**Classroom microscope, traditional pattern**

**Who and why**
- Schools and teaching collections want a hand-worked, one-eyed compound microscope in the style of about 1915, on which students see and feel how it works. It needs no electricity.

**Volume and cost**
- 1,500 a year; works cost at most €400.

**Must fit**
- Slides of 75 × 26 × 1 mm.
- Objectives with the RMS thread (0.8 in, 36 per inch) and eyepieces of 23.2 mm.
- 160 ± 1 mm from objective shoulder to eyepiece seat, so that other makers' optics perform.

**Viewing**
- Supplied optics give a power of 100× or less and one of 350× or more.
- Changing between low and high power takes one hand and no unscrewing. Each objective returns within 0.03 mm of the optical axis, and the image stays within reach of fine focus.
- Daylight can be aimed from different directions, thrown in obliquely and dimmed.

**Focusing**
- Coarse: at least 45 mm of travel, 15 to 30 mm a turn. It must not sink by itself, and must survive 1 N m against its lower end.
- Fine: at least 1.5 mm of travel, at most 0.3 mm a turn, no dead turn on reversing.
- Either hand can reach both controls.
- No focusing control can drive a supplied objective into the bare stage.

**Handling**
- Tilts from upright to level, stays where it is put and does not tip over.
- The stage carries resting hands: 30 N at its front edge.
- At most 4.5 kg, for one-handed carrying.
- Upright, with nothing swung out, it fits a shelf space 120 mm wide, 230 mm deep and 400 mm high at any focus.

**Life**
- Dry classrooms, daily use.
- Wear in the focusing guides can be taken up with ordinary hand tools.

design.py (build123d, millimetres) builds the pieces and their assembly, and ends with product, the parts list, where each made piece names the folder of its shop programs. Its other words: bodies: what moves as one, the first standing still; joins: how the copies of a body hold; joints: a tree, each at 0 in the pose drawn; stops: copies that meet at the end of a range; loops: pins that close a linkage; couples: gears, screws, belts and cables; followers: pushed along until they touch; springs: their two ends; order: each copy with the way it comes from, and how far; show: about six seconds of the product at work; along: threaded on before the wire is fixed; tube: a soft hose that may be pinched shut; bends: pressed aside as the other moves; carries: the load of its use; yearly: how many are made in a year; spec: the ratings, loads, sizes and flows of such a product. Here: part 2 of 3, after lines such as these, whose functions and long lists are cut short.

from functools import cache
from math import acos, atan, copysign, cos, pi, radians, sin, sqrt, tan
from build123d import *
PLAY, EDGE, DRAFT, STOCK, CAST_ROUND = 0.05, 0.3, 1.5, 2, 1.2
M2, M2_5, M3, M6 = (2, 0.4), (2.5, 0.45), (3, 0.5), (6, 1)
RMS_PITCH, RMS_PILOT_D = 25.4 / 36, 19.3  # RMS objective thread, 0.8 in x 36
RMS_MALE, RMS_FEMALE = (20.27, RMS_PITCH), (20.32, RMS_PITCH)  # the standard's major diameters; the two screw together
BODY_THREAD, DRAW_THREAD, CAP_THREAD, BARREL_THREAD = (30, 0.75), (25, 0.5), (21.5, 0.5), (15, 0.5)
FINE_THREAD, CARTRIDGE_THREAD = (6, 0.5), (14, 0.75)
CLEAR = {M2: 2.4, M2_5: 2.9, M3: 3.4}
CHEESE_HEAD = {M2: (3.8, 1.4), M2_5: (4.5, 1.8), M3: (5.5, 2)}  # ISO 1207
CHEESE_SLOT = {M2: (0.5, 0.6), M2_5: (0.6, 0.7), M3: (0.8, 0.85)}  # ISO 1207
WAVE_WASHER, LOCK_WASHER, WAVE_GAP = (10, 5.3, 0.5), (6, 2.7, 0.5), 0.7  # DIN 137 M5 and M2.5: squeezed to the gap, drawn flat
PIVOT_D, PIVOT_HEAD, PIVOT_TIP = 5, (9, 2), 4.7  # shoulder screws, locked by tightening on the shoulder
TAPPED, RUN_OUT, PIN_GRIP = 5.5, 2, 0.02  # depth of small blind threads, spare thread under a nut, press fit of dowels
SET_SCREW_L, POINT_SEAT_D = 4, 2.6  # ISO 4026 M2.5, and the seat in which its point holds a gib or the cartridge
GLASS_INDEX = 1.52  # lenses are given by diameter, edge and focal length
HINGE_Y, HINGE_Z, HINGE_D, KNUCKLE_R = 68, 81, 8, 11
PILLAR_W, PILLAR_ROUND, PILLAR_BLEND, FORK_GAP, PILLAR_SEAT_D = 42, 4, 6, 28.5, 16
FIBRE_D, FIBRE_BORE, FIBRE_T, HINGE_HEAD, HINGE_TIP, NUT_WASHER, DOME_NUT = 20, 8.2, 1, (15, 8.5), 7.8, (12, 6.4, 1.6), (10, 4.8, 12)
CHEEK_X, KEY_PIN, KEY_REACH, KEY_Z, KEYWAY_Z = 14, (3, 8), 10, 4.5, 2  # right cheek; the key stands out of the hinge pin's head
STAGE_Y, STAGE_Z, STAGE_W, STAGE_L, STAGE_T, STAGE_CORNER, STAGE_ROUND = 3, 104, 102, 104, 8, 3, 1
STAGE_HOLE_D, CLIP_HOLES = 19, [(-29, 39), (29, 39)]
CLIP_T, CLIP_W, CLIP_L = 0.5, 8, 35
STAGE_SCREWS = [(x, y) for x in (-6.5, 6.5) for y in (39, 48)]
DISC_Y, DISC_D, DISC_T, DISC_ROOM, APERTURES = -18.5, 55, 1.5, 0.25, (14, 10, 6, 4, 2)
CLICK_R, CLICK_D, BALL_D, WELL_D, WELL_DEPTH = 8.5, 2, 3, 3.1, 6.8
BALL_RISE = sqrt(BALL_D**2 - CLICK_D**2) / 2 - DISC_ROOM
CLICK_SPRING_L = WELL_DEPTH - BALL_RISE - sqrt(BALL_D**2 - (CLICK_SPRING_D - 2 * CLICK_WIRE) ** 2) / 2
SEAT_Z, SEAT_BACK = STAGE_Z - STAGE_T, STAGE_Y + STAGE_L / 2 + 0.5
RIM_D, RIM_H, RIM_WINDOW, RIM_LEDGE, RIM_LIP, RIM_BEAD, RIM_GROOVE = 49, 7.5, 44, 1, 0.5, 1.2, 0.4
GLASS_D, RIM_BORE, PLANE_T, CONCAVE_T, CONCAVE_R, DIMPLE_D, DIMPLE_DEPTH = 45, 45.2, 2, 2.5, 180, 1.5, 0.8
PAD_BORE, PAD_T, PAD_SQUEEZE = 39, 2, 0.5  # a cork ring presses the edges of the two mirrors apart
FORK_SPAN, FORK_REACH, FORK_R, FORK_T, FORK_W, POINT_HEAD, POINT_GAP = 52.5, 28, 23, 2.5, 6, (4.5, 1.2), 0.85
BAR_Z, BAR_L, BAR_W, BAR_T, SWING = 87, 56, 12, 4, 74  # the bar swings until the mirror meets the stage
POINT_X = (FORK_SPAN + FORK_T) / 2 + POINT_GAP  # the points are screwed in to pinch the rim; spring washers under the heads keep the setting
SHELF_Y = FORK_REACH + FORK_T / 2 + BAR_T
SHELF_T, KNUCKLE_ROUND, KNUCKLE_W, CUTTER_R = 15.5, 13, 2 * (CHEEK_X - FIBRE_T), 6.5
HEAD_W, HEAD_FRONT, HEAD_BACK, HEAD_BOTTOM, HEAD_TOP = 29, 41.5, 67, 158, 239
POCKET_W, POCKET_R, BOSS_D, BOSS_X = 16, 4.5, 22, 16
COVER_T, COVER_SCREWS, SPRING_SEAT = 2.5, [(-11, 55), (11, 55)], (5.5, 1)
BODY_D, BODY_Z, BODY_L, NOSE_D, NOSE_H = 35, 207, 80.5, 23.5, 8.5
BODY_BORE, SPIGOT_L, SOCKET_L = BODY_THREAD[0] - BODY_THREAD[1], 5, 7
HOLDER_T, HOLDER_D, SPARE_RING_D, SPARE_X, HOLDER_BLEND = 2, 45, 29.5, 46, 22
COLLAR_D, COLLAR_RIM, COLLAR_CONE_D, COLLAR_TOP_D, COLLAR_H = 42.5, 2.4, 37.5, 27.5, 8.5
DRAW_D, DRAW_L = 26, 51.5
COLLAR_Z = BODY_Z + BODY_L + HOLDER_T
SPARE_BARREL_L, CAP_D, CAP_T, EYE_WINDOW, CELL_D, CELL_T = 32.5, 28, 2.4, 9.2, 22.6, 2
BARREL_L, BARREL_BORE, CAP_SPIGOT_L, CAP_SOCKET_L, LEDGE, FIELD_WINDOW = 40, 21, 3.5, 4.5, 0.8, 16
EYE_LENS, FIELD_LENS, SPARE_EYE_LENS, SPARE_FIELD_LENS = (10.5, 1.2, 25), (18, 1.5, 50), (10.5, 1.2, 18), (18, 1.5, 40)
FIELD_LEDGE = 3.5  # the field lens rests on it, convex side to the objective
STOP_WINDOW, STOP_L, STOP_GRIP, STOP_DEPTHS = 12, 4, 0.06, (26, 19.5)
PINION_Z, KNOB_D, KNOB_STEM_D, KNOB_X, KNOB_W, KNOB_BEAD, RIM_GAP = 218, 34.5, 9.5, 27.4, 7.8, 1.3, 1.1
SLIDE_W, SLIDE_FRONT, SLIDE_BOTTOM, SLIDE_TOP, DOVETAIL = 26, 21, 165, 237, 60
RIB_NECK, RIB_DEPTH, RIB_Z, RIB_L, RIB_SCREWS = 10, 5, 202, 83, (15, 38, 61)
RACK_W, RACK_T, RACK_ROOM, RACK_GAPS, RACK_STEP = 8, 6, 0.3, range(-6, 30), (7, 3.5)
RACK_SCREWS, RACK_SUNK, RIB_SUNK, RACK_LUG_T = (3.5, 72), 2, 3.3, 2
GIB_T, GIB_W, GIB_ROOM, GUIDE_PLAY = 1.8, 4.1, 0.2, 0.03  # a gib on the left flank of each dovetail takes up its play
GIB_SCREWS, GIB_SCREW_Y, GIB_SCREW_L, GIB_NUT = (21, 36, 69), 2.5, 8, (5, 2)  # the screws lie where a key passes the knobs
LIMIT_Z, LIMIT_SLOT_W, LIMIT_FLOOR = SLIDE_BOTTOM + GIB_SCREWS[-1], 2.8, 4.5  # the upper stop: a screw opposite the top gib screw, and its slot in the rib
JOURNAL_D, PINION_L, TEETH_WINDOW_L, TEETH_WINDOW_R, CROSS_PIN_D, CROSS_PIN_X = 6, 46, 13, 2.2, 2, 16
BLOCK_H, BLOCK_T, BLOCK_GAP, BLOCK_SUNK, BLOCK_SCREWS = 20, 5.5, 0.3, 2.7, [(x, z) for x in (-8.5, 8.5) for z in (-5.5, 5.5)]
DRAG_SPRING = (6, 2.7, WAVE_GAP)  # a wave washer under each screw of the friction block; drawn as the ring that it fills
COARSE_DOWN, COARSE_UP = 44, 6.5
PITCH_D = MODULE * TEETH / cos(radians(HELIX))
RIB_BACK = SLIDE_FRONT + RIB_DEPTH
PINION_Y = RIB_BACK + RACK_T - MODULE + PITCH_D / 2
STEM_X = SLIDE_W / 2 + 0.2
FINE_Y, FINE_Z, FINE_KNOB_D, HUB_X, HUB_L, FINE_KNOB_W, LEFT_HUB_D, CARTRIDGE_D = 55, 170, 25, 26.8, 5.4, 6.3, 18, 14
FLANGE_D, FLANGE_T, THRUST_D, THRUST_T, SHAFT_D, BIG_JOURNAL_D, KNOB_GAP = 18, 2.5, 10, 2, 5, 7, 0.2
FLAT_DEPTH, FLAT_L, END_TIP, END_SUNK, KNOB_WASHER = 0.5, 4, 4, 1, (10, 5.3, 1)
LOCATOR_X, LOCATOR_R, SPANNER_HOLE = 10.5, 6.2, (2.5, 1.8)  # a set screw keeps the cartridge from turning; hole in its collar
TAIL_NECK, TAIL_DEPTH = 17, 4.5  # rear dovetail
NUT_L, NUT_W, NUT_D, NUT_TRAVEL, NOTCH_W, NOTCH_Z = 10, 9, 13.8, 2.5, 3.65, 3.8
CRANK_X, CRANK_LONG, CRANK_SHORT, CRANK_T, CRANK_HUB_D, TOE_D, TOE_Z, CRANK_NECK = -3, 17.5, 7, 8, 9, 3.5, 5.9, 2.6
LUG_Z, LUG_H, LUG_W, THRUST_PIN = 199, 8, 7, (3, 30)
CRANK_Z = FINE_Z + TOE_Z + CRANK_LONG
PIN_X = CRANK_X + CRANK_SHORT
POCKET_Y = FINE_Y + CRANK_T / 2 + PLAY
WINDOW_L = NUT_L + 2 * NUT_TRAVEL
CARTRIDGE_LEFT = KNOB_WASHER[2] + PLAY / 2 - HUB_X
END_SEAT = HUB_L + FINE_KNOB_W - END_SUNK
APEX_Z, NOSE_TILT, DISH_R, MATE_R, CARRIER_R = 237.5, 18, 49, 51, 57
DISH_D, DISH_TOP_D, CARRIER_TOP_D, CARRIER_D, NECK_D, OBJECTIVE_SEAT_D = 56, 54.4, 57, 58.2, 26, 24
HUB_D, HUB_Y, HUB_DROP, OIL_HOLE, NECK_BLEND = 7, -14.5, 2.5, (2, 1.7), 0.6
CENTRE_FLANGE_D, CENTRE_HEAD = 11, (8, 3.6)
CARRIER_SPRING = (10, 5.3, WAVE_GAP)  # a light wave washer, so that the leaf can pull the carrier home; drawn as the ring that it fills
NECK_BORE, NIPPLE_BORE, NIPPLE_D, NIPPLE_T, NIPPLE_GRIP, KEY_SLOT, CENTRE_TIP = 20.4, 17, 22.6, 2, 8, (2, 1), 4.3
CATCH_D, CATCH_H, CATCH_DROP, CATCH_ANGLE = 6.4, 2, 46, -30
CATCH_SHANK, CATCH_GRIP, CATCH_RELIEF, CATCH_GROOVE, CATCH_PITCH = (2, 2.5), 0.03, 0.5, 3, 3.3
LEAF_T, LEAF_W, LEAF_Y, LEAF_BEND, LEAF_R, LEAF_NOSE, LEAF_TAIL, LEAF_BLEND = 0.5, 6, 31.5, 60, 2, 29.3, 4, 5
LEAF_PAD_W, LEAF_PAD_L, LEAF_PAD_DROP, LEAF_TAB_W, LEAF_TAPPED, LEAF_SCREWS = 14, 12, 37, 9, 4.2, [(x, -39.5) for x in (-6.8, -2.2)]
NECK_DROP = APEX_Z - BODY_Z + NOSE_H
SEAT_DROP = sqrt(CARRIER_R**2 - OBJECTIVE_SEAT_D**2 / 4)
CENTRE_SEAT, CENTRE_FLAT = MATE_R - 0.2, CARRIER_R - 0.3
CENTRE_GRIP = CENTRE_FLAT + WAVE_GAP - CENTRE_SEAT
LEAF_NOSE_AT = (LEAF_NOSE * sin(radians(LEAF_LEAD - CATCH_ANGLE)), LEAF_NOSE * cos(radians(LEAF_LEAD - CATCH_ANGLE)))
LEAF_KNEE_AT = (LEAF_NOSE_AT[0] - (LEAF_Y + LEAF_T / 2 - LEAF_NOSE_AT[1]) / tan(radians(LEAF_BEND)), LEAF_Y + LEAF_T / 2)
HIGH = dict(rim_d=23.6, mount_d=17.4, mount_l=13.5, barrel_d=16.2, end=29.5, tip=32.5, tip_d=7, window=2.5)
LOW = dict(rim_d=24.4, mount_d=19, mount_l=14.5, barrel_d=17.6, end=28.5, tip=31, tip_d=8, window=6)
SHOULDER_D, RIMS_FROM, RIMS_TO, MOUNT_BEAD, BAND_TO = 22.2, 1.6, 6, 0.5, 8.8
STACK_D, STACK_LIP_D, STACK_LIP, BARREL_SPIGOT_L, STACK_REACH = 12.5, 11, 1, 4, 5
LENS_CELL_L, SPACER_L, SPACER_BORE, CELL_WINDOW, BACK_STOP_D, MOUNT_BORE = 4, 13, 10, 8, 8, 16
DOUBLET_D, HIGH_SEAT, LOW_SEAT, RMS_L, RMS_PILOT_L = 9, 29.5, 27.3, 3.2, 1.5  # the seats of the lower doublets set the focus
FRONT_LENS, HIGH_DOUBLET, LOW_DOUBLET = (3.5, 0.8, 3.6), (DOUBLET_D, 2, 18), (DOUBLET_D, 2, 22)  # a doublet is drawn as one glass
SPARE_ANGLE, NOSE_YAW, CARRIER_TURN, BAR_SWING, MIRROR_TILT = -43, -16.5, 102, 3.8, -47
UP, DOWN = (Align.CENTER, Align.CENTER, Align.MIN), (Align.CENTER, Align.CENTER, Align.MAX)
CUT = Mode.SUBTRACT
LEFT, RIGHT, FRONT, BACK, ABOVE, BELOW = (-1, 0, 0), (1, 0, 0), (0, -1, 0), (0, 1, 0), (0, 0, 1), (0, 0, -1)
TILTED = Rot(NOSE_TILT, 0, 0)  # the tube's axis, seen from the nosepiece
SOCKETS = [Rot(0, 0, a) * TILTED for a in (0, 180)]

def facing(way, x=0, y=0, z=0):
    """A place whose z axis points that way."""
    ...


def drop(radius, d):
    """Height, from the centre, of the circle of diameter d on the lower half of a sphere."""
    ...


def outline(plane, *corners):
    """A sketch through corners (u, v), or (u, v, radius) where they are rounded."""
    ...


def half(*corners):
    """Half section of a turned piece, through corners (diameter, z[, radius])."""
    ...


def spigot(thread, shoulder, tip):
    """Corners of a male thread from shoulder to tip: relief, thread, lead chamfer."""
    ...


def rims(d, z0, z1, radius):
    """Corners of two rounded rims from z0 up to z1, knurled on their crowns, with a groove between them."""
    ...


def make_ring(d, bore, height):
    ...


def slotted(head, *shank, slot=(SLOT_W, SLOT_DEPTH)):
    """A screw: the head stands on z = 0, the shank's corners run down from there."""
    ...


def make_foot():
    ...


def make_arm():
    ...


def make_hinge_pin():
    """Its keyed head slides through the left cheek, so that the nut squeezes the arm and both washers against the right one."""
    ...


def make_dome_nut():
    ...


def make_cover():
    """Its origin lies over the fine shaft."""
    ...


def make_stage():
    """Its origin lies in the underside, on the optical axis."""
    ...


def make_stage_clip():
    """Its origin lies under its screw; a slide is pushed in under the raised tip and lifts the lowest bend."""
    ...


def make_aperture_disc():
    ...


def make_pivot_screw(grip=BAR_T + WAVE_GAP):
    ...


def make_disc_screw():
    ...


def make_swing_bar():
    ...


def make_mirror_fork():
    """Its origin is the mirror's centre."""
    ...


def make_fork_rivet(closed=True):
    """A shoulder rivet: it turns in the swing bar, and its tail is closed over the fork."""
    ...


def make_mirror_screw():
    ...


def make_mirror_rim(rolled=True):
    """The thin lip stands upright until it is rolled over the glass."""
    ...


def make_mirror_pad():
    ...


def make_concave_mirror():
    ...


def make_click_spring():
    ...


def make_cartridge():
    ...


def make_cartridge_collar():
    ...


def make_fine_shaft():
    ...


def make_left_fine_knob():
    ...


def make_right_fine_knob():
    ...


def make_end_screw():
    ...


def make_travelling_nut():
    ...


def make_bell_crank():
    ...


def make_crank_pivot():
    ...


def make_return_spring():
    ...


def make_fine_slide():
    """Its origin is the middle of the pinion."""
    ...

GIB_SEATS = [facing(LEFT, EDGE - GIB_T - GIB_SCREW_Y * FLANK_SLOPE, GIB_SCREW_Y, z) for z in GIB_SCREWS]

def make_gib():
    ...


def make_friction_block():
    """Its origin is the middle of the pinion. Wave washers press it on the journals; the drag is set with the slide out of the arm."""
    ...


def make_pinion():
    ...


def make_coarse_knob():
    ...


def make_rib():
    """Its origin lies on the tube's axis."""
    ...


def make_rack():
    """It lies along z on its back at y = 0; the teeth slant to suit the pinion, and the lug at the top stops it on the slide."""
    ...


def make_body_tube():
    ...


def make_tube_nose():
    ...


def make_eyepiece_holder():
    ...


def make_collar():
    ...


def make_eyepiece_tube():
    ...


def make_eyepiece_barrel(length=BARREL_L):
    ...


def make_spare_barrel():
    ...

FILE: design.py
def lens_cap(d, thickness, window, lens, ledge, *lower_round):
    with BuildPart() as cap:
        revolve(half((0, thickness), (d, thickness, 1), (d, 0, *lower_round), *spigot(CAP_THREAD, 0, -CAP_SPIGOT_L), (0, -CAP_SPIGOT_L)))
        with Locations(facing(BELOW, z=-CAP_SPIGOT_L)):
            CounterBoreHole(window / 2, lens[0] / 2 + PLAY, CAP_SPIGOT_L + thickness - ledge)
    return cap.part


def make_eye_cap():
    return lens_cap(CAP_D, CAP_T, EYE_WINDOW, EYE_LENS, LEDGE, 0.6)


def make_field_cell():
    return lens_cap(CELL_D, CELL_T, FIELD_WINDOW, FIELD_LENS, FIELD_LEDGE)

def make_field_stop():
    with BuildPart() as stop:
        Cylinder((BARREL_BORE + STOP_GRIP) / 2, STOP_L, align=UP)
        chamfer(stop.edges().filter_by(GeomType.CIRCLE), EDGE)
        with Locations((0, 0, STOP_L)):
            CounterBoreHole(STOP_WINDOW / 2, BARREL_BORE / 2 - 1, STOP_L - LEDGE)
    return stop.part


def make_lens(d, edge, focal):
    """Plano-convex, its flat side on z = 0."""
    radius = (GLASS_INDEX - 1) * focal
    crown = radius + drop(radius, d)
    with BuildPart() as lens:
        with BuildSketch(Plane.XZ):
            with BuildLine():
                Polyline((0, edge + crown), (0, 0), (d / 2, 0), (d / 2, edge))
                TangentArc((0, edge + crown), (d / 2, edge), tangent=(1, 0))
            make_face()
        revolve()
    return lens.part


def field_seat(length, d, edge, focal):
    """Place of a field lens in a barrel of that length: its convex side lies on the edge of the cell's window."""
    radius = (GLASS_INDEX - 1) * focal
    return facing(BELOW, z=FIELD_LEDGE - CELL_T - length + drop(radius, d) - drop(radius, FIELD_WINDOW) + edge)


# Nosepiece: dish, carrier and leaf have their origin at the apex, and z along the carrier's axis

def shell(inner_r, outer_r, *edge):
    """Half section of a spherical shell; the corners of its edge run from the inner sphere to the outer."""
    edge = [(d / 2, z) for d, z in edge]
    with BuildSketch(Plane.XZ) as sketch:
        with BuildLine():
            TangentArc((0, -inner_r), edge[0], tangent=(1, 0))
            Polyline(edge)
            TangentArc((0, -outer_r), edge[-1], tangent=(1, 0))
            Line((0, -inner_r), (0, -outer_r))
        make_face()
    return sketch.sketch


def dish_casting(stock):
    """Dish, neck, hub and leaf pad, with stock on the faces that are machined."""
    edge = drop(MATE_R + stock, DISH_D + stock)
    under, root = edge if stock else edge + EDGE, LEAF_Y - LEAF_PAD_L
    with BuildPart() as dish:
        with Locations(TILTED * Pos(0, 0, stock - NECK_DROP)):
            Cylinder(NECK_D / 2, MATE_R - NECK_DROP + stock, align=DOWN)
        with Locations(TILTED * Pos(0, HUB_Y, -NECK_DROP - HUB_DROP)):
            Cylinder(HUB_D / 2, MATE_R - NECK_DROP, align=DOWN)
        Sphere((DISH_R + MATE_R) / 2, mode=Mode.INTERSECT)
        revolve(shell(DISH_R, MATE_R + stock, (DISH_TOP_D, drop(DISH_R, DISH_TOP_D)), (DISH_D + stock, edge)))
        pad = outline(Plane.YZ.offset(-LEAF_TAB_W), (root, under), (LEAF_Y + 4 * stock, under), (LEAF_Y + stock, -LEAF_PAD_DROP), (root, -LEAF_PAD_DROP))
        extrude(pad, LEAF_PAD_W, RIGHT)
        fillet([edge for edge in dish.edges() if abs(edge.center().length - DISH_R) < 0.01 and edge.center().Z < drop(DISH_R, DISH_TOP_D) - PLAY], NECK_BLEND)
    return dish.part


def make_nosepiece_dish():
    with BuildPart() as dish:
        add(dish_casting(0))
        with Locations(TILTED * facing(BELOW, z=-MATE_R)):
            CounterBoreHole(NECK_BORE / 2, NIPPLE_D / 2 + 0.2, MATE_R - NECK_DROP - NIPPLE_GRIP)
        with Locations((0, 0, -CENTRE_SEAT)):
            Cylinder(PIVOT_D / 2, 1, align=DOWN, mode=CUT)
            Cylinder(M3[0] / 2, CENTRE_TIP + 1.5 * M3[1], align=UP, mode=CUT)
        with Locations(TILTED * Pos(0, HUB_Y, -NECK_DROP - HUB_DROP)):
            Cylinder(OIL_HOLE[0] / 2, OIL_HOLE[1], align=DOWN, mode=CUT)
        with Locations(*[facing(BACK, x, LEAF_Y, z) for x, z in LEAF_SCREWS]):
            Cylinder(M2[0] / 2, LEAF_TAPPED, align=DOWN, mode=CUT)
    return dish.part


def make_nipple():
    with BuildPart() as nipple:
        revolve(half((NIPPLE_BORE, -NIPPLE_T), (NIPPLE_D, -NIPPLE_T), (NIPPLE_D, 0), (RMS_MALE[0], 0), (RMS_MALE[0], NIPPLE_GRIP - RUN_OUT),
                     *spigot(RMS_MALE, NIPPLE_GRIP - RUN_OUT, NIPPLE_GRIP + SPIGOT_L), (NIPPLE_BORE, NIPPLE_GRIP + SPIGOT_L)))
        with Locations((0, 0, -NIPPLE_T)):
            Box(KEY_SLOT[0], NIPPLE_D, KEY_SLOT[1], align=UP, mode=CUT)
    return nipple.part


CATCHES = [Rot(0, 0, CATCH_ANGLE + a) * facing(BACK, 0, (CARRIER_TOP_D + CARRIER_D) / 4, -CATCH_DROP) * Rot(5, 0, 0) for a in (0, 180)]

def make_carrier():
    top = drop(MATE_R + PLAY, DISH_D)
    with BuildPart() as carrier:
        revolve(shell(MATE_R + PLAY, CARRIER_R, (DISH_D, top), (CARRIER_TOP_D, top), (CARRIER_D, drop(CARRIER_R, CARRIER_D))))
        split(bisect_by=Plane.XY.offset(-CENTRE_FLAT))
        Hole(PIVOT_D / 2)
        with Locations(*[socket * facing(BELOW, z=-CARRIER_R - 1) for socket in SOCKETS]):
            CounterBoreHole(RMS_FEMALE[0] / 2, OBJECTIVE_SEAT_D / 2 + 0.5, CARRIER_R + 1 - SEAT_DROP)
        with Locations(*CATCHES):
            Cylinder(CATCH_SHANK[0] / 2, 2 * CATCH_SHANK[1] + 0.4, mode=CUT)
    return carrier.part


def make_catch():
    """A round stud: the leaf rides up a ramp and drops into the groove."""
    d, length, floor = CATCH_SHANK[0] + CATCH_GRIP, CATCH_SHANK[1], CATCH_H - CATCH_GROOVE / 2 * tan(radians(LEAF_BEND / 2))
    with BuildPart() as catch:
        revolve(half((0, CATCH_H), (CATCH_D, CATCH_H), (CATCH_D, 0), (d - 0.2, 0), (d - 0.2, -CATCH_RELIEF), (d, -CATCH_RELIEF),
                     (d, 0.2 - length), (d - 0.2, -length), (0, -length)))
        with BuildSketch(Plane.XZ), GridLocations(CATCH_PITCH, 0, 3, 1):
            Polygon((-CATCH_GROOVE / 2, CATCH_H), (0, floor), (CATCH_GROOVE / 2, CATCH_H), align=None)
        extrude(amount=CATCH_D, both=True, mode=CUT)
    return catch.part


def make_detent_leaf():
    """It stands free between the clicks; a catch bends it out by 1 mm."""
    start = (-LEAF_TAB_W, LEAF_KNEE_AT[1])
    with BuildPart() as leaf:
        with BuildLine(Plane.XY.offset(-CATCH_DROP)):
            FilletPolyline(start, LEAF_KNEE_AT, LEAF_NOSE_AT, (LEAF_NOSE_AT[0] + LEAF_TAIL, LEAF_NOSE_AT[1]), radius=LEAF_R + LEAF_T / 2)
        with BuildSketch(facing(RIGHT, *start, -CATCH_DROP)):
            Rectangle(LEAF_T, LEAF_W)
        sweep()
        with Locations((-LEAF_TAB_W / 2, start[1], -CATCH_DROP)):
            Box(LEAF_TAB_W, LEAF_T, CATCH_DROP - LEAF_PAD_DROP, align=UP)
        fillet(leaf.edges().filter_by(Axis.Y).sort_by_distance((0, start[1], LEAF_W / 2 - CATCH_DROP))[0], LEAF_BLEND)
        with Locations(*[facing(BACK, x, LEAF_Y, z) for x, z in LEAF_SCREWS]):
            Hole(CLEAR[M2] / 2)
    return leaf.part


def make_centre_screw():
    d, height = CENTRE_HEAD
    with BuildPart() as screw:
        add(slotted(CENTRE_HEAD, (PIVOT_D - PLAY, 0), (PIVOT_D - PLAY, -CENTRE_GRIP), *spigot(M3, -CENTRE_GRIP, -CENTRE_GRIP - CENTRE_TIP)))
        revolve(half((0, 0), (CENTRE_FLANGE_D, 0), (CENTRE_FLANGE_D, 0.6), (d, height / 2), (0, height / 2)))
    return screw.part

# Objectives: mount, barrel and front cell have their origin in the mount's shoulder

def objective_mount(rim_d, mount_d, mount_l, **_):
    top = RMS_L + RMS_PILOT_L
    with BuildPart() as mount:
        revolve(half((0, -mount_l), (mount_d, -mount_l), (mount_d, -BAND_TO), (mount_d + 1, -BAND_TO), (mount_d + 1, -RIMS_TO, 1),
                     *rims(rim_d, -RIMS_TO, -RIMS_FROM, MOUNT_BEAD), (SHOULDER_D, -RIMS_FROM), (SHOULDER_D, 0),
                     *spigot(RMS_MALE, 0, RMS_L)[:-1], (RMS_PILOT_D, RMS_L), (RMS_PILOT_D, top), (0, top)))
        with Locations((0, 0, top)):
            CounterBoreHole(BACK_STOP_D / 2, MOUNT_BORE / 2, top + RIMS_TO - 1)
        with Locations((0, 0, -mount_l)):
            Cylinder(BARREL_THREAD[0] / 2, STACK_REACH, align=UP, mode=CUT)
    return mount.part


def objective_barrel(barrel_d, mount_l, end, **_):
    """Its shoulder stays clear of the mount, so that the thread clamps the cells."""
    shoulder, top = -mount_l - EDGE, BARREL_SPIGOT_L - mount_l
    with BuildPart() as barrel:
        revolve(half((0, -end), (barrel_d, -end, 0.6), (barrel_d, shoulder), *spigot(BARREL_THREAD, shoulder, top), (0, top)))
        with Locations((0, 0, top)):
            CounterBoreHole(STACK_LIP_D / 2, STACK_D / 2, top + end - STACK_LIP)
    return barrel.part


def front_cell(seat, mount_l, end, tip, tip_d, window, **_):
    """Its flange fills what the lens cell and spacer above it leave of the stack."""
    top, nose = STACK_REACH - mount_l - SPACER_L - LENS_CELL_L, STACK_LIP_D - 2 * PLAY
    with BuildPart() as cell:
        revolve(half((0, -tip), (tip_d, -tip), (nose, -end - 1), (nose, STACK_LIP - end), (STACK_D - PLAY, STACK_LIP - end), (STACK_D - PLAY, top), (0, top)))
        with Locations((0, 0, top)):
            CounterBoreHole(window / 2, DOUBLET_D / 2 + PLAY, top + seat)
    return cell.part


def make_high_mount():
    return objective_mount(**HIGH)


def make_low_mount():
    return objective_mount(**LOW)


def make_high_barrel():
    return objective_barrel(**HIGH)


def make_low_barrel():
    return objective_barrel(**LOW)


def make_high_front_cell():
    """The bore over the front lens is the aperture stop."""
    with BuildPart() as cell:
        add(front_cell(HIGH_SEAT, **HIGH))
        with Locations((0, 0, EDGE - HIGH["tip"])):
            Cylinder(FRONT_LENS[0] / 2 + PLAY, HIGH["tip"], align=UP, mode=CUT)
    return cell.part


def make_low_front_cell():
    return front_cell(LOW_SEAT, **LOW)


def make_lens_cell():
    with BuildPart() as cell:
        Cylinder((STACK_D - PLAY) / 2, LENS_CELL_L, align=UP)
        with Locations((0, 0, LENS_CELL_L)):
            CounterBoreHole(CELL_WINDOW / 2, DOUBLET_D / 2 + PLAY, LENS_CELL_L - LEDGE)
    return cell.part


def make_lens_spacer():
    return make_ring(STACK_D - 2 * PLAY, SPACER_BORE, SPACER_L)


# Standard fasteners

def make_cheese_screw(thread, length):
    return slotted(CHEESE_HEAD[thread], (thread[0], 0), (thread[0], -length), slot=CHEESE_SLOT[thread])


def make_set_screw(length):
    with BuildPart() as screw:
        Cylinder(M2_5[0] / 2, length, align=DOWN)
        with BuildSketch():
            RegularPolygon(0.65, 6, major_radius=False)
        extrude(amount=-1.3, mode=CUT)
    return screw.part


def make_nut(thread, flats, height):
    with BuildPart() as nut:
        with BuildSketch():
            RegularPolygon(flats / 2, 6, major_radius=False)
            Circle(thread[0] / 2, mode=CUT)
        extrude(amount=height)
    return nut.part


def make_dowel(d, length):
    with BuildPart() as pin:
        Cylinder(d / 2, length, align=UP)
        chamfer(pin.edges().filter_by(GeomType.CIRCLE), d / 10)
    return pin.part


# Places of the sub-assemblies
AT_HINGE = facing(LEFT, -CHEEK_X, HINGE_Y, HINGE_Z)
AT_DISC = Pos(0, DISC_Y, SEAT_Z - DISC_ROOM - DISC_T)
AT_BAR = Pos(0, SHELF_Y, BAR_Z) * Rot(0, BAR_SWING, 0)
AT_FORK = Pos((AT_BAR * Pos(0, -SHELF_Y, -BAR_L)).position)
AT_MIRROR = AT_FORK * Rot(MIRROR_TILT, 0, 90)
AT_HOLDER = Pos(0, 0, BODY_Z + BODY_L) * Rot(0, 0, SPARE_ANGLE)
AT_EYEPIECES = [Pos(0, 0, COLLAR_Z + COLLAR_H + DRAW_L), AT_HOLDER * Pos(SPARE_X, 0, HOLDER_T)]
AT_DISH = Pos(0, 0, APEX_Z) * Rot(0, 0, NOSE_YAW) * Rot(-NOSE_TILT, 0, 0)
AT_CARRIER = AT_DISH * Rot(0, 0, CARRIER_TURN)
AT_HIGH, AT_LOW = (AT_CARRIER * socket * Pos(0, 0, -SEAT_DROP) for socket in SOCKETS)
AT_CELLS = [AT_HIGH * Pos(0, 0, STACK_REACH - HIGH["mount_l"] - SPACER_L - LENS_CELL_L), AT_LOW * Pos(0, 0, STACK_REACH - LOW["mount_l"] - LENS_CELL_L)]
AT_PIVOTS = [facing(FRONT, 0, SHELF_Y - BAR_T, BAR_Z), AT_FORK * facing(BACK, y=SHELF_Y)]
AT_POINTS = [AT_FORK * facing(way, way[0] * (POINT_X - POINT_GAP)) for way in (LEFT, RIGHT)]
AT_FINE = facing(RIGHT, 0, FINE_Y, FINE_Z)
AT_FINE_KNOBS = [facing(way, way[0] * HUB_X, FINE_Y, FINE_Z) for way in (LEFT, RIGHT)]
AT_GIBS = [Pos(GIB_T + GIB_ROOM - TAIL_NECK / 2, HEAD_FRONT, SLIDE_BOTTOM), Pos(-RIB_NECK / 2, SLIDE_FRONT, SLIDE_BOTTOM)]
AT_GIB_NUTS = [facing(LEFT, -width / 2, y + GIB_SCREW_Y, SLIDE_BOTTOM + z) * Rot(0, 0, 90)
               for width, y in ((HEAD_W, HEAD_FRONT), (SLIDE_W, SLIDE_FRONT)) for z in GIB_SCREWS]
AT_SET_SCREWS = [*[at * facing(RIGHT, SHAFT_D / 2 - FLAT_DEPTH, 0, HUB_L / 2) for at in AT_FINE_KNOBS], facing(BELOW, LOCATOR_X, FINE_Y, FINE_Z - LOCATOR_R)]
AT_BLOCK = facing(BACK, 0, PINION_Y - PLAY / 2, PINION_Z)
AT_BLOCK_SEATS = [AT_BLOCK * Pos(x, y, BLOCK_GAP + BLOCK_T - BLOCK_SUNK) for x, y in BLOCK_SCREWS]

if __name__ == "__main__":
    assembly = Compound(children=[
        Location() * make_foot(),  # Foot-1
        Location() * make_arm(),  # Arm-1
        *[facing(way, way[0] * KNUCKLE_W / 2, HINGE_Y, HINGE_Z) * make_ring(FIBRE_D, FIBRE_BORE, FIBRE_T) for way in (LEFT, RIGHT)],  # Friction washer
        AT_HINGE * make_hinge_pin(),  # Hinge pin-1
        AT_HINGE * facing(FRONT, 0, KEY_REACH, KEY_Z) * make_dowel(*KEY_PIN),  # Key pin-1
        facing(RIGHT, PILLAR_W / 2, HINGE_Y, HINGE_Z) * make_ring(*NUT_WASHER),  # Nut washer-1
        facing(RIGHT, PILLAR_W / 2 + NUT_WASHER[2], HINGE_Y, HINGE_Z) * make_dome_nut(),  # Hinge nut-1
        Pos(0, 0, SEAT_Z) * make_stage(),  # Stage-1
        *[facing(BELOW, x, y, SEAT_Z - SHELF_T) * make_cheese_screw(M3, 20) for x, y in STAGE_SCREWS],  # Stage screw
        *[Pos(x, y, STAGE_Z) * make_stage_clip() for x, y in CLIP_HOLES],  # Stage clip
        *[Pos(x, y, STAGE_Z + CLIP_T) * make_cheese_screw(M3, 6) for x, y in CLIP_HOLES],  # Clip screw
        AT_DISC * make_aperture_disc(),  # Aperture disc-1
        AT_DISC * facing(BELOW) * make_disc_screw(),  # Disc screw-1
        Pos(0, DISC_Y - CLICK_R, SEAT_Z + BALL_RISE) * Sphere(BALL_D / 2),  # Click ball-1
        Pos(0, DISC_Y - CLICK_R, SEAT_Z + WELL_DEPTH - CLICK_SPRING_L) * make_click_spring(),  # Click spring-1
        AT_PIVOTS[0] * Pos(0, 0, WAVE_GAP) * make_pivot_screw(),  # Pivot screw-1
        AT_PIVOTS[1] * Pos(0, 0, WAVE_GAP) * make_fork_rivet(),  # Fork rivet-1
        *[at * make_ring(*WAVE_WASHER) for at in AT_PIVOTS],  # Wave washer
        AT_BAR * facing(FRONT) * make_swing_bar(),  # Swing bar-1
        AT_FORK * make_mirror_fork(),  # Mirror fork-1
        *[at * Pos(0, 0, POINT_GAP) * make_mirror_screw() for at in AT_POINTS],  # Mirror screw
        *[at * make_ring(*LOCK_WASHER) for at in AT_POINTS],  # Lock washer
        AT_MIRROR * make_mirror_rim(),  # Mirror rim-1
        AT_MIRROR * Pos(0, 0, RIM_LEDGE - RIM_H / 2) * make_ring(GLASS_D, 0, PLANE_T),  # Plane mirror-1
        AT_MIRROR * Pos(0, 0, RIM_LEDGE - RIM_H / 2 + PLANE_T - PAD_SQUEEZE / 2) * make_mirror_pad(),  # Mirror pad-1
        AT_MIRROR * Pos(0, 0, RIM_H / 2 - RIM_LIP - CONCAVE_T) * make_concave_mirror(),  # Concave mirror-1
        AT_FINE * make_cartridge(),  # Cartridge-1
        facing(LEFT, -BOSS_X, FINE_Y, FINE_Z) * make_cartridge_collar(),  # Cartridge collar-1
        AT_FINE * make_fine_shaft(),  # Fine shaft-1
        AT_FINE * Pos(0, 0, CRANK_X) * make_travelling_nut(),  # Travelling nut-1
        AT_FINE * facing(BELOW, z=CARTRIDGE_LEFT) * make_ring(*KNOB_WASHER),  # Knob washer-1
        AT_FINE_KNOBS[0] * make_left_fine_knob(),  # Left fine knob-1
        AT_FINE_KNOBS[1] * make_right_fine_knob(),  # Right fine knob-1
        *[at * Pos(0, 0, END_SEAT) * make_end_screw() for at in AT_FINE_KNOBS],  # End screw
        *[at * Pos(0, 0, SET_SCREW_L) * make_set_screw(SET_SCREW_L) for at in AT_SET_SCREWS],  # Set screw
        facing(FRONT, CRANK_X, FINE_Y, CRANK_Z) * make_bell_crank(),  # Bell crank-1
        facing(FRONT, CRANK_X, 2 * FINE_Y - POCKET_Y, CRANK_Z) * make_crank_pivot(),  # Crank pivot-1
        Pos(0, PINION_Y, PINION_Z) * make_fine_slide(),  # Fine slide-1
        *[at * make_gib() for at in AT_GIBS],  # Gib

        *[at * seat * Pos(0, 0, GIB_SCREW_L) * make_set_screw(GIB_SCREW_L) for at in AT_GIBS for seat in GIB_SEATS],  # Gib screw
        *[at * make_nut(M2_5, *GIB_NUT) for at in AT_GIB_NUTS],  # Gib nut
        facing(RIGHT, SLIDE_W / 2, SLIDE_FRONT + GIB_SCREW_Y, LIMIT_Z) * make_cheese_screw(M2_5, 8),  # Stop screw-1
        Pos(PIN_X, FINE_Y, CRANK_Z + TOE_D / 2) * make_dowel(*THRUST_PIN),  # Thrust pin-1
        Pos(PIN_X, FINE_Y, LUG_Z + LUG_H) * make_return_spring(),  # Return spring-1
        Pos(0, FINE_Y, HEAD_TOP) * make_cover(),  # Cover-1
        *[Pos(x, y, HEAD_TOP + COVER_T) * make_cheese_screw(M3, 6) for x, y in COVER_SCREWS],  # Cover screw
        facing(RIGHT, 0, PINION_Y, PINION_Z) * make_pinion(),  # Pinion-1
        AT_BLOCK * make_friction_block(),  # Friction block-1
        *[at * make_ring(*DRAG_SPRING) for at in AT_BLOCK_SEATS],  # Drag spring
        *[at * Pos(0, 0, WAVE_GAP) * make_cheese_screw(M2_5, 8) for at in AT_BLOCK_SEATS],  # Block screw
        *[facing(way, way[0] * STEM_X, PINION_Y, PINION_Z) * make_coarse_knob() for way in (LEFT, RIGHT)],  # Coarse knob
        *[Pos(x, PINION_Y, PINION_Z - 4) * make_dowel(CROSS_PIN_D, 8) for x in (-CROSS_PIN_X, CROSS_PIN_X)],  # Cross pin
        Pos(0, 0, BODY_Z) * make_body_tube(),  # Body tube-1
        Pos(0, 0, RIB_Z) * make_rib(),  # Rib-1
        *[facing(BACK, 0, RIB_BACK - RIB_SUNK, RIB_Z + z) * make_cheese_screw(M2_5, 8) for z in RIB_SCREWS],  # Rib screw
        Pos(0, RIB_BACK, RIB_Z) * make_rack(),  # Rack-1
        facing(BACK, 0, RIB_BACK + RACK_T - RACK_STEP[1], RIB_Z + RACK_SCREWS[0]) * make_cheese_screw(M2_5, 8),  # Rack screw-1
        facing(BACK, 0, RIB_BACK + RACK_T - RACK_SUNK, RIB_Z + RACK_SCREWS[1]) * make_cheese_screw(M2_5, 8),  # Rack screw-2
        Pos(0, 0, BODY_Z) * make_tube_nose(),  # Tube nose-1
        AT_HOLDER * make_eyepiece_holder(),  # Eyepiece holder-1
        Pos(0, 0, COLLAR_Z) * make_collar(),  # Collar-1
        Pos(0, 0, COLLAR_Z + COLLAR_H) * make_eyepiece_tube(),  # Eyepiece tube-1
        AT_EYEPIECES[0] * make_eyepiece_barrel(),  # Eyepiece barrel-1
        AT_EYEPIECES[1] * make_spare_barrel(),  # Spare barrel-1
        *[at * make_eye_cap() for at in AT_EYEPIECES],  # Eye cap
        *[at * facing(BELOW, z=-length) * make_field_cell() for at, length in zip(AT_EYEPIECES, (BARREL_L, SPARE_BARREL_L))],  # Field cell
        *[at * Pos(0, 0, -depth) * make_field_stop() for at, depth in zip(AT_EYEPIECES, STOP_DEPTHS)],  # Field stop
        AT_EYEPIECES[0] * facing(BELOW, z=CAP_T - LEDGE) * make_lens(*EYE_LENS),  # Eye lens-1
        AT_EYEPIECES[1] * facing(BELOW, z=CAP_T - LEDGE) * make_lens(*SPARE_EYE_LENS),  # Spare eye lens-1
        AT_EYEPIECES[0] * field_seat(BARREL_L, *FIELD_LENS) * make_lens(*FIELD_LENS),  # Field lens-1
        AT_EYEPIECES[1] * field_seat(SPARE_BARREL_L, *SPARE_FIELD_LENS) * make_lens(*SPARE_FIELD_LENS),  # Spare field lens-1
        AT_DISH * make_nosepiece_dish(),  # Nosepiece dish-1

        Pos(0, 0, BODY_Z - NOSE_H - NIPPLE_GRIP) * make_nipple(),  # Nipple-1
        AT_DISH * make_detent_leaf(),  # Detent leaf-1
        *[AT_DISH * facing(BACK, x, LEAF_Y + LEAF_T, z) * make_cheese_screw(M2, 4) for x, z in LEAF_SCREWS],  # Leaf screw
        AT_DISH * facing(BELOW, z=-CENTRE_FLAT - WAVE_GAP) * make_centre_screw(),  # Centre screw-1
        AT_DISH * Pos(0, 0, -CENTRE_FLAT - WAVE_GAP) * make_ring(*CARRIER_SPRING),  # Carrier spring-1
        AT_CARRIER * make_carrier(),  # Carrier-1
        *[AT_CARRIER * at * make_catch() for at in CATCHES],  # Catch
        AT_HIGH * make_high_mount(),  # High mount-1
        AT_HIGH * make_high_barrel(),  # High barrel-1
        AT_HIGH * make_high_front_cell(),  # High front cell-1
        AT_HIGH * Pos(0, 0, EDGE - HIGH["tip"]) * make_lens(*FRONT_LENS),  # Front lens-1
        AT_LOW * make_low_mount(),  # Low mount-1
        AT_LOW * make_low_barrel(),  # Low barrel-1
        AT_LOW * make_low_front_cell(),  # Low front cell-1
        *[at * make_lens_cell() for at in AT_CELLS],  # Lens cell
        *[at * Pos(0, 0, z) * make_lens_spacer() for at, z in zip(AT_CELLS, (LENS_CELL_L, -SPACER_L))],  # Lens spacer
        *[at * make_lens(*HIGH_DOUBLET) for at in (AT_HIGH * Pos(0, 0, -HIGH_SEAT), AT_CELLS[0] * Pos(0, 0, LEDGE))],  # High doublet
        *[at * make_lens(*LOW_DOUBLET) for at in (AT_LOW * Pos(0, 0, -LOW_SEAT), AT_CELLS[1] * Pos(0, 0, LEDGE))],  # Low doublet
    ])


def made(name, material, finish, *threads, **more):
    return {name: {"folder": name.lower().replace(" ", "_"), "material": material, "finish": finish, "threads": list(threads), **more}}


def bought(name, sold_as, **more):
    return {name: {"bought": sold_as, **more}}


def male(thread, z0, z1, at=Location()):
    return {"male": True, "d": thread[0], "pitch": thread[1], "from": list((at * Pos(0, 0, z0)).position), "to": list((at * Pos(0, 0, z1)).position)}


def female(*where):
    return {**male(*where), "male": False}


def screw(name, thread, length):
    return bought(name, f"slotted screw ISO1207 M{thread[0]}x{length}", material="steel", finish="blackened steel", threads=[male(thread, 0, -length)])


def glass(name, sold_as, finish="clear"):
    return bought(name, sold_as, material="glass", finish=finish)


def lens(name, sizes, kind="plano-convex"):
    return glass(name, f"{kind} lens {sizes[0]}, f {sizes[2]}")


def copies(name, count, first=1):
    return [f"{name}-{first + k}" for k in range(count)]


def put(way, travel, *names):
    """One step of assembly; a place stands for the way of its z axis."""
    return {"put": list(names), "from": list(way.z_axis.direction if isinstance(way, Location) else way), "travel": travel}


def joint(name, kind, on, moves, at, axis, **more):
    return {"name": name, "type": kind, "on": on, "moves": moves, "at": list(at), "axis": list(axis), **more}


def cemented(cell, way):
    return {"group": cell, "steps": [{"put": [cell]}, *[put(way, 10, name) for name in CEMENTED[cell]]]}


def eyepiece_steps(k, barrel):
    return [cemented(f"Eye cap-{k}", BELOW), cemented(f"Field cell-{k}", ABOVE),
            {"group": f"eyepiece {k}", "steps": [{"put": [barrel]}, put(BELOW, 30, f"Field stop-{k}"),
                                                 put(ABOVE, 10, f"@Eye cap-{k}"), put(BELOW, 10, f"@Field cell-{k}")]},
            put(ABOVE, 50, f"@eyepiece {k}")]


BRASS, SOFT_BRASS, STEEL, IRON, BLACK = "brass C360", "brass C260", "free-cutting steel 11SMnPb30", "cast iron", "#101113 paint"
FLIP = Rot(180, 0, 0)
CEMENTED = {"Eye cap-1": ["Eye lens-1"], "Field cell-1": ["Field lens-1"], "Eye cap-2": ["Spare eye lens-1"], "Field cell-2": ["Spare field lens-1"],
            "High front cell-1": ["Front lens-1", "High doublet-1"], "Lens cell-1": ["High doublet-2"],
            "Low front cell-1": ["Low doublet-1"], "Lens cell-2": ["Low doublet-2"]}
FINE_TURNS, FINE_LIFT = 360 * NUT_TRAVEL / FINE_THREAD[1], NUT_TRAVEL * CRANK_SHORT / CRANK_LONG

product = {
    "name": "Monocular student microscope",
    "yearly": 1500,
    "pieces": {
        **made("Foot", IRON, BLACK),
        **made("Arm", IRON, BLACK, female(M3, 0, -TAPPED, facing(FRONT, CRANK_X, POCKET_Y, CRANK_Z)), female(M3, 0, -TAPPED, facing(FRONT, 0, SHELF_Y, BAR_Z))),
        **made("Hinge pin", STEEL, "nickel", male(M6, RUN_OUT, -HINGE_TIP, Pos(0, 0, -CHEEK_X - PILLAR_W / 2))),
        **made("Stage", IRON, "#4b4038 paint", female(M3, 0, TAPPED, Pos(0, DISC_Y))),
        **made("Stage clip", "spring steel", "nickel"),
        **made("Aperture disc", SOFT_BRASS, BLACK),
        **made("Disc screw", STEEL, "nickel", male(M3, -DISC_T - DISC_ROOM, -DISC_T - DISC_ROOM - PIVOT_TIP)),
        **made("Click spring", "spring steel", "steel"),
        **made("Pivot screw", STEEL, "nickel", male(M3, -BAR_T - WAVE_GAP, -BAR_T - WAVE_GAP - PIVOT_TIP)),
        **made("Swing bar", SOFT_BRASS, BLACK),
        **made("Mirror fork", SOFT_BRASS, "#2a2b2a paint", *[female(M2_5, -FORK_T / 2, FORK_T / 2, facing(RIGHT, side * FORK_SPAN / 2)) for side in (-1, 1)]),
        **made("Fork rivet", "mild steel S235", "blackened steel", set=True),
        **made("Mirror screw", STEEL, "blackened steel", male(M2_5, 0, RIM_D / 2 - POINT_X)),
        **made("Mirror rim", SOFT_BRASS, "nickel", set=True),
        **made("Mirror pad", "cork", "cork"),
        **made("Cartridge", BRASS, BLACK, male(CARTRIDGE_THREAD, RUN_OUT - BOSS_X, CARTRIDGE_LEFT)),
        **made("Cartridge collar", BRASS, BLACK, female(CARTRIDGE_THREAD, 0, HUB_X - KNOB_GAP - BOSS_X)),
        **made("Fine shaft", STEEL, "blackened steel", male(FINE_THREAD, CRANK_X + WINDOW_L / 2 + 1, CRANK_X - WINDOW_L / 2 + 0.5)),
        **made("Travelling nut", "phosphor bronze", "bronze", female(FINE_THREAD, NUT_L / 2, -NUT_L / 2)),
        **made("Left fine knob", BRASS, "brass"),
        **made("Right fine knob", BRASS, "brass"),
        **made("End screw", BRASS, "brass", male(M2_5, 0, -END_TIP)),
        **made("Bell crank", "case-hardening steel 16MnCr5", "blackened steel"),
        **made("Crank pivot", STEEL, "blackened steel", male(M3, -CRANK_T - 2 * PLAY, -CRANK_T - 2 * PLAY - PIVOT_TIP)),
        **made("Fine slide", BRASS, BLACK),
        **made("Gib", "phosphor bronze", "bronze"),
        **made("Return spring", "spring steel", "steel"),
        **made("Cover", SOFT_BRASS, BLACK),
        **made("Pinion", "steel C45", "blackened steel"),
        **made("Friction block", BRASS, "brass"),
        **made("Coarse knob", BRASS, "brass"),
        **made("Body tube", BRASS, BLACK, female(BODY_THREAD, 0, SOCKET_L), female(BODY_THREAD, BODY_L, BODY_L - SOCKET_L)),
        **made("Rib", BRASS, "brass"),
        **made("Rack", BRASS, "brass"),
        **made("Tube nose", BRASS, BLACK, male(BODY_THREAD, 0, SPIGOT_L), female(RMS_FEMALE, -NOSE_H, -1.5)),
        **made("Eyepiece holder", SOFT_BRASS, BLACK),
        **made("Collar", BRASS, "brass", male(BODY_THREAD, 0, -HOLDER_T - SPIGOT_L), female(DRAW_THREAD, COLLAR_H, COLLAR_H - SOCKET_L)),
        **made("Eyepiece tube", BRASS, "brass", male(DRAW_THREAD, 0, -SPIGOT_L)),
        **made("Eyepiece barrel", BRASS, "nickel", female(CAP_THREAD, 0, -CAP_SOCKET_L), female(CAP_THREAD, -BARREL_L, CAP_SOCKET_L - BARREL_L)),
        **made("Spare barrel", BRASS, "nickel", female(CAP_THREAD, 0, -CAP_SOCKET_L), female(CAP_THREAD, -SPARE_BARREL_L, CAP_SOCKET_L - SPARE_BARREL_L)),
        **made("Eye cap", BRASS, "#262626 paint", male(CAP_THREAD, 0, -CAP_SPIGOT_L)),
        **made("Field cell", BRASS, "#262626 paint", male(CAP_THREAD, 0, -CAP_SPIGOT_L)),
        **made("Field stop", BRASS, "blackened brass"),
        **made("Nosepiece dish", "brass CC754S", BLACK, female(M3, -CENTRE_SEAT, CENTRE_TIP + 1.5 * M3[1] - CENTRE_SEAT)),
        **made("Nipple", BRASS, "blackened brass", male(RMS_MALE, NIPPLE_GRIP - RUN_OUT, NIPPLE_GRIP + SPIGOT_L)),
        **made("Detent leaf", "spring steel", "blackened steel", flexible=True),
        **made("Centre screw", STEEL, "nickel", male(M3, -CENTRE_GRIP, -CENTRE_GRIP - CENTRE_TIP)),
        **made("Carrier", BRASS, BLACK, *[female(RMS_FEMALE, -SEAT_DROP, drop(MATE_R, RMS_FEMALE[0]), socket) for socket in SOCKETS]),
        **made("Catch", STEEL, "nickel"),
        **made("High mount", BRASS, "brass", male(RMS_MALE, 0, RMS_L), female(BARREL_THREAD, -HIGH["mount_l"], STACK_REACH - HIGH["mount_l"])),
        **made("Low mount", BRASS, "brass", male(RMS_MALE, 0, RMS_L), female(BARREL_THREAD, -LOW["mount_l"], STACK_REACH - LOW["mount_l"])),
        **made("High barrel", BRASS, "nickel", male(BARREL_THREAD, -HIGH["mount_l"] - EDGE, BARREL_SPIGOT_L - HIGH["mount_l"])),
        **made("Low barrel", BRASS, "brass", male(BARREL_THREAD, -LOW["mount_l"] - EDGE, BARREL_SPIGOT_L - LOW["mount_l"])),
        **made("High front cell", BRASS, "nickel"),
        **made("Low front cell", BRASS, "brass"),
        **made("Lens cell", BRASS, "blackened brass"),
        **made("Lens spacer", BRASS, "blackened brass"),
        **glass("Plane mirror", f"plane mirror {GLASS_D} x {PLANE_T}", "chrome"),
        **glass("Concave mirror", f"concave mirror {GLASS_D}, f {CONCAVE_R // 2}", "chrome"),
        **lens("Eye lens", EYE_LENS),
        **lens("Field lens", FIELD_LENS),
        **lens("Spare eye lens", SPARE_EYE_LENS),

        **lens("Spare field lens", SPARE_FIELD_LENS),
        **lens("Front lens", FRONT_LENS),
        **lens("High doublet", HIGH_DOUBLET, "achromatic doublet"),
        **lens("Low doublet", LOW_DOUBLET, "achromatic doublet"),
        **bought("Friction washer", f"fibre washer {FIBRE_BORE} x {FIBRE_D} x {FIBRE_T}", material="fibre", finish="#6b2f22 plastic"),
        **bought("Nut washer", "ISO7089 M6"),
        **bought("Hinge nut", "DIN1587 M6"),
        **bought("Knob washer", "ISO7089 M5"),
        **bought("Wave washer", "DIN137 M5"),
        **bought("Lock washer", "DIN137 M2.5"),
        **bought("Carrier spring", "single wave washer 5.3 x 10 x 0.25, 1 high, 18 N at 0.7", material="spring steel", finish="steel", grams=0.1),
        **bought("Drag spring", "single wave washer 2.7 x 6 x 0.25, 0.85 high, 30 N at 0.7", material="spring steel", finish="steel", grams=0.04),
        **bought("Click ball", f"BALL {BALL_D}"),
        **bought("Set screw", f"ISO4026 M2.5x{SET_SCREW_L}"),
        **bought("Gib screw", f"ISO4026 M2.5x{GIB_SCREW_L}"),
        **bought("Gib nut", "ISO4032 M2.5"),
        **bought("Thrust pin", "hardened dowel pin ISO8734 3x30", material="steel", finish="steel"),
        **bought("Key pin", "ISO2338 3x8"),
        **bought("Cross pin", "ISO2338 2x8"),
        **screw("Stage screw", M3, 20),
        **screw("Clip screw", M3, 6),
        **screw("Cover screw", M3, 6),
        **screw("Block screw", M2_5, 8),
        **screw("Rib screw", M2_5, 8),
        **screw("Rack screw", M2_5, 8),
        **screw("Stop screw", M2_5, 8),
        **screw("Leaf screw", M2, 4),
    },
    "bodies": {
        "foot": ["Foot-1", "Hinge pin-1", "Key pin-1", "Nut washer-1", "Hinge nut-1", *copies("Friction washer", 2)],
        "arm": ["Arm-1", "Stage-1", *copies("Stage screw", 4), *copies("Stage clip", 2), *copies("Clip screw", 2), "Click spring-1", "Disc screw-1", "Pivot screw-1", "Wave washer-1", "Knob washer-1",
                "Cartridge-1", "Cartridge collar-1", "Set screw-3", "Crank pivot-1", "Gib-1", *copies("Gib screw", 3), *copies("Gib nut", 3),
                "Return spring-1", "Cover-1", *copies("Cover screw", 2)],
        "disc": ["Aperture disc-1"],
        "ball": ["Click ball-1"],
        "bar": ["Swing bar-1"],
        "fork": ["Mirror fork-1", "Fork rivet-1", "Wave washer-2", *copies("Mirror screw", 2), *copies("Lock washer", 2)],
        "mirror": ["Mirror rim-1", "Plane mirror-1", "Mirror pad-1", "Concave mirror-1"],
        "fine shaft": ["Fine shaft-1", "Left fine knob-1", "Right fine knob-1", *copies("End screw", 2), *copies("Set screw", 2)],
        "nut": ["Travelling nut-1"],
        "crank": ["Bell crank-1"],
        "slide": ["Fine slide-1", "Thrust pin-1", "Friction block-1", *copies("Block screw", 4), *copies("Drag spring", 4),
                  "Gib-2", *copies("Gib screw", 3, 4), *copies("Gib nut", 3, 4), "Stop screw-1"],
        "pinion": ["Pinion-1", *copies("Coarse knob", 2), *copies("Cross pin", 2)],
        "tube": ["Body tube-1", "Rib-1", *copies("Rib screw", 3), "Rack-1", *copies("Rack screw", 2), "Tube nose-1", "Eyepiece holder-1", "Collar-1",
                 "Eyepiece tube-1", "Nosepiece dish-1", "Nipple-1", "Detent leaf-1", *copies("Leaf screw", 2), "Centre screw-1", "Carrier spring-1"],
        "eyepiece": ["Eyepiece barrel-1", "Eye cap-1", "Eye lens-1", "Field stop-1", "Field cell-1", "Field lens-1"],
        "spare eyepiece": ["Spare barrel-1", "Eye cap-2", "Spare eye lens-1", "Field stop-2", "Field cell-2", "Spare field lens-1"],
        "carrier": ["Carrier-1", *copies("Catch", 2), "High mount-1", "High barrel-1", "High front cell-1", "Front lens-1", "Low mount-1", "Low barrel-1",
                    "Low front cell-1", *copies("Lens cell", 2), *copies("Lens spacer", 2), *copies("High doublet", 2), *copies("Low doublet", 2)],
    },
    "joins": [
        ["Fork rivet-1", "Mirror fork-1", "stake"],
        ["Key pin-1", "Hinge pin-1", "press"],
        ["Thrust pin-1", "Fine slide-1", "press"],
        *[[f"Cross pin-{k}", other, "press"] for k in (1, 2) for other in (f"Coarse knob-{k}", "Pinion-1")],
        ["Field stop-1", "Eyepiece barrel-1", "press"],
        ["Field stop-2", "Spare barrel-1", "press"],
        *[[catch, "Carrier-1", "press"] for catch in copies("Catch", 2)],
        *[[name, cell, "glue"] for cell, names in CEMENTED.items() for name in names],
    ],

    "joints": [
        joint("tilt", "hinge", "foot", "arm", (0, HINGE_Y, HINGE_Z), LEFT, range=[0, 90], holds_by=["Friction washer-1", "Arm-1"]),
        joint("aperture", "hinge", "arm", "disc", (0, DISC_Y, SEAT_Z), ABOVE, holds_by=["Click ball-1", "Aperture disc-1"]),
        joint("click", "slide", "arm", "ball", (0, DISC_Y - CLICK_R, SEAT_Z + BALL_RISE), ABOVE, range=[0, BALL_D / 2 - DISC_ROOM - BALL_RISE]),
        joint("swing", "hinge", "arm", "bar", AT_BAR.position, BACK, range=[-SWING - BAR_SWING, SWING - BAR_SWING], holds_by=["Wave washer-1", "Swing bar-1"]),
        joint("fork", "hinge", "bar", "fork", AT_PIVOTS[1].position, BACK, holds_by=["Wave washer-2", "Swing bar-1"]),
        joint("mirror", "hinge", "fork", "mirror", AT_FORK.position, RIGHT, holds_by=["Mirror screw-1", "Mirror rim-1"]),
        joint("fine", "hinge", "arm", "fine shaft", AT_FINE.position, LEFT, range=[-FINE_TURNS, FINE_TURNS]),
        joint("nut", "slide", "arm", "nut", (CRANK_X, FINE_Y, FINE_Z), RIGHT, range=[-NUT_TRAVEL, NUT_TRAVEL]),
        joint("crank", "hinge", "arm", "crank", (CRANK_X, FINE_Y, CRANK_Z), FRONT),
        joint("lift", "slide", "arm", "slide", (0, HEAD_FRONT, LUG_Z), ABOVE, range=[-FINE_LIFT, FINE_LIFT]),
        joint("coarse", "hinge", "slide", "pinion", (0, PINION_Y, PINION_Z), LEFT, range=[360 * mm / (pi * PITCH_D) for mm in (-COARSE_DOWN, COARSE_UP)],
              holds_by=["Friction block-1", "Pinion-1"]),
        joint("rack", "slide", "slide", "tube", (0, RIB_BACK, PINION_Z), ABOVE, range=[-COARSE_DOWN, COARSE_UP]),
        joint("nosepiece", "hinge", "tube", "carrier", (AT_DISH * Pos(0, 0, -MATE_R)).position, AT_DISH.z_axis.direction,
              holds_by=["Carrier spring-1", "Carrier-1"]),  # between the clicks; at each objective the leaf holds a catch
        *[joint(body, "slide", "tube", body, at.position, ABOVE, range=[0, length + CELL_T], loose=True)
          for body, at, length in zip(("eyepiece", "spare eyepiece"), AT_EYEPIECES, (BARREL_L, SPARE_BARREL_L))],
    ],
    "stops": [
        *[{"joint": "tilt", "at": at, "between": ["Arm-1", "Foot-1"]} for at in (0, 90)],
        *[{"joint": "nut", "at": at, "between": ["Travelling nut-1", "Cartridge-1"]} for at in (-NUT_TRAVEL, NUT_TRAVEL)],
        {"joint": "coarse", "at": -360 * COARSE_DOWN / (pi * PITCH_D), "between": ["Rack-1", "Fine slide-1"]},
        {"joint": "coarse", "at": 360 * COARSE_UP / (pi * PITCH_D), "between": ["Rib-1", "Stop screw-1"]},
    ],
    "couples": [
        {"follows": "rack", "drive": "coarse", "ratio": pi * PITCH_D / 360, "between": ["Rack-1", "Pinion-1"]},
        {"follows": "nut", "drive": "fine", "ratio": FINE_THREAD[1] / 360, "between": ["Travelling nut-1", "Fine shaft-1"]},
    ],
    "loops": [{"between": ["nut", "crank"], "type": "slot", "at": [CRANK_X, FINE_Y, FINE_Z + TOE_Z], "axis": FRONT, "along": ABOVE}],
    "followers": [{"joint": "lift", "between": ["Thrust pin-1", "Bell crank-1"], "toward": -1},
                  {"joint": "click", "between": ["Click ball-1", "Aperture disc-1"], "toward": -1}],
    "bends": [["Detent leaf-1", catch] for catch in copies("Catch", 2)],
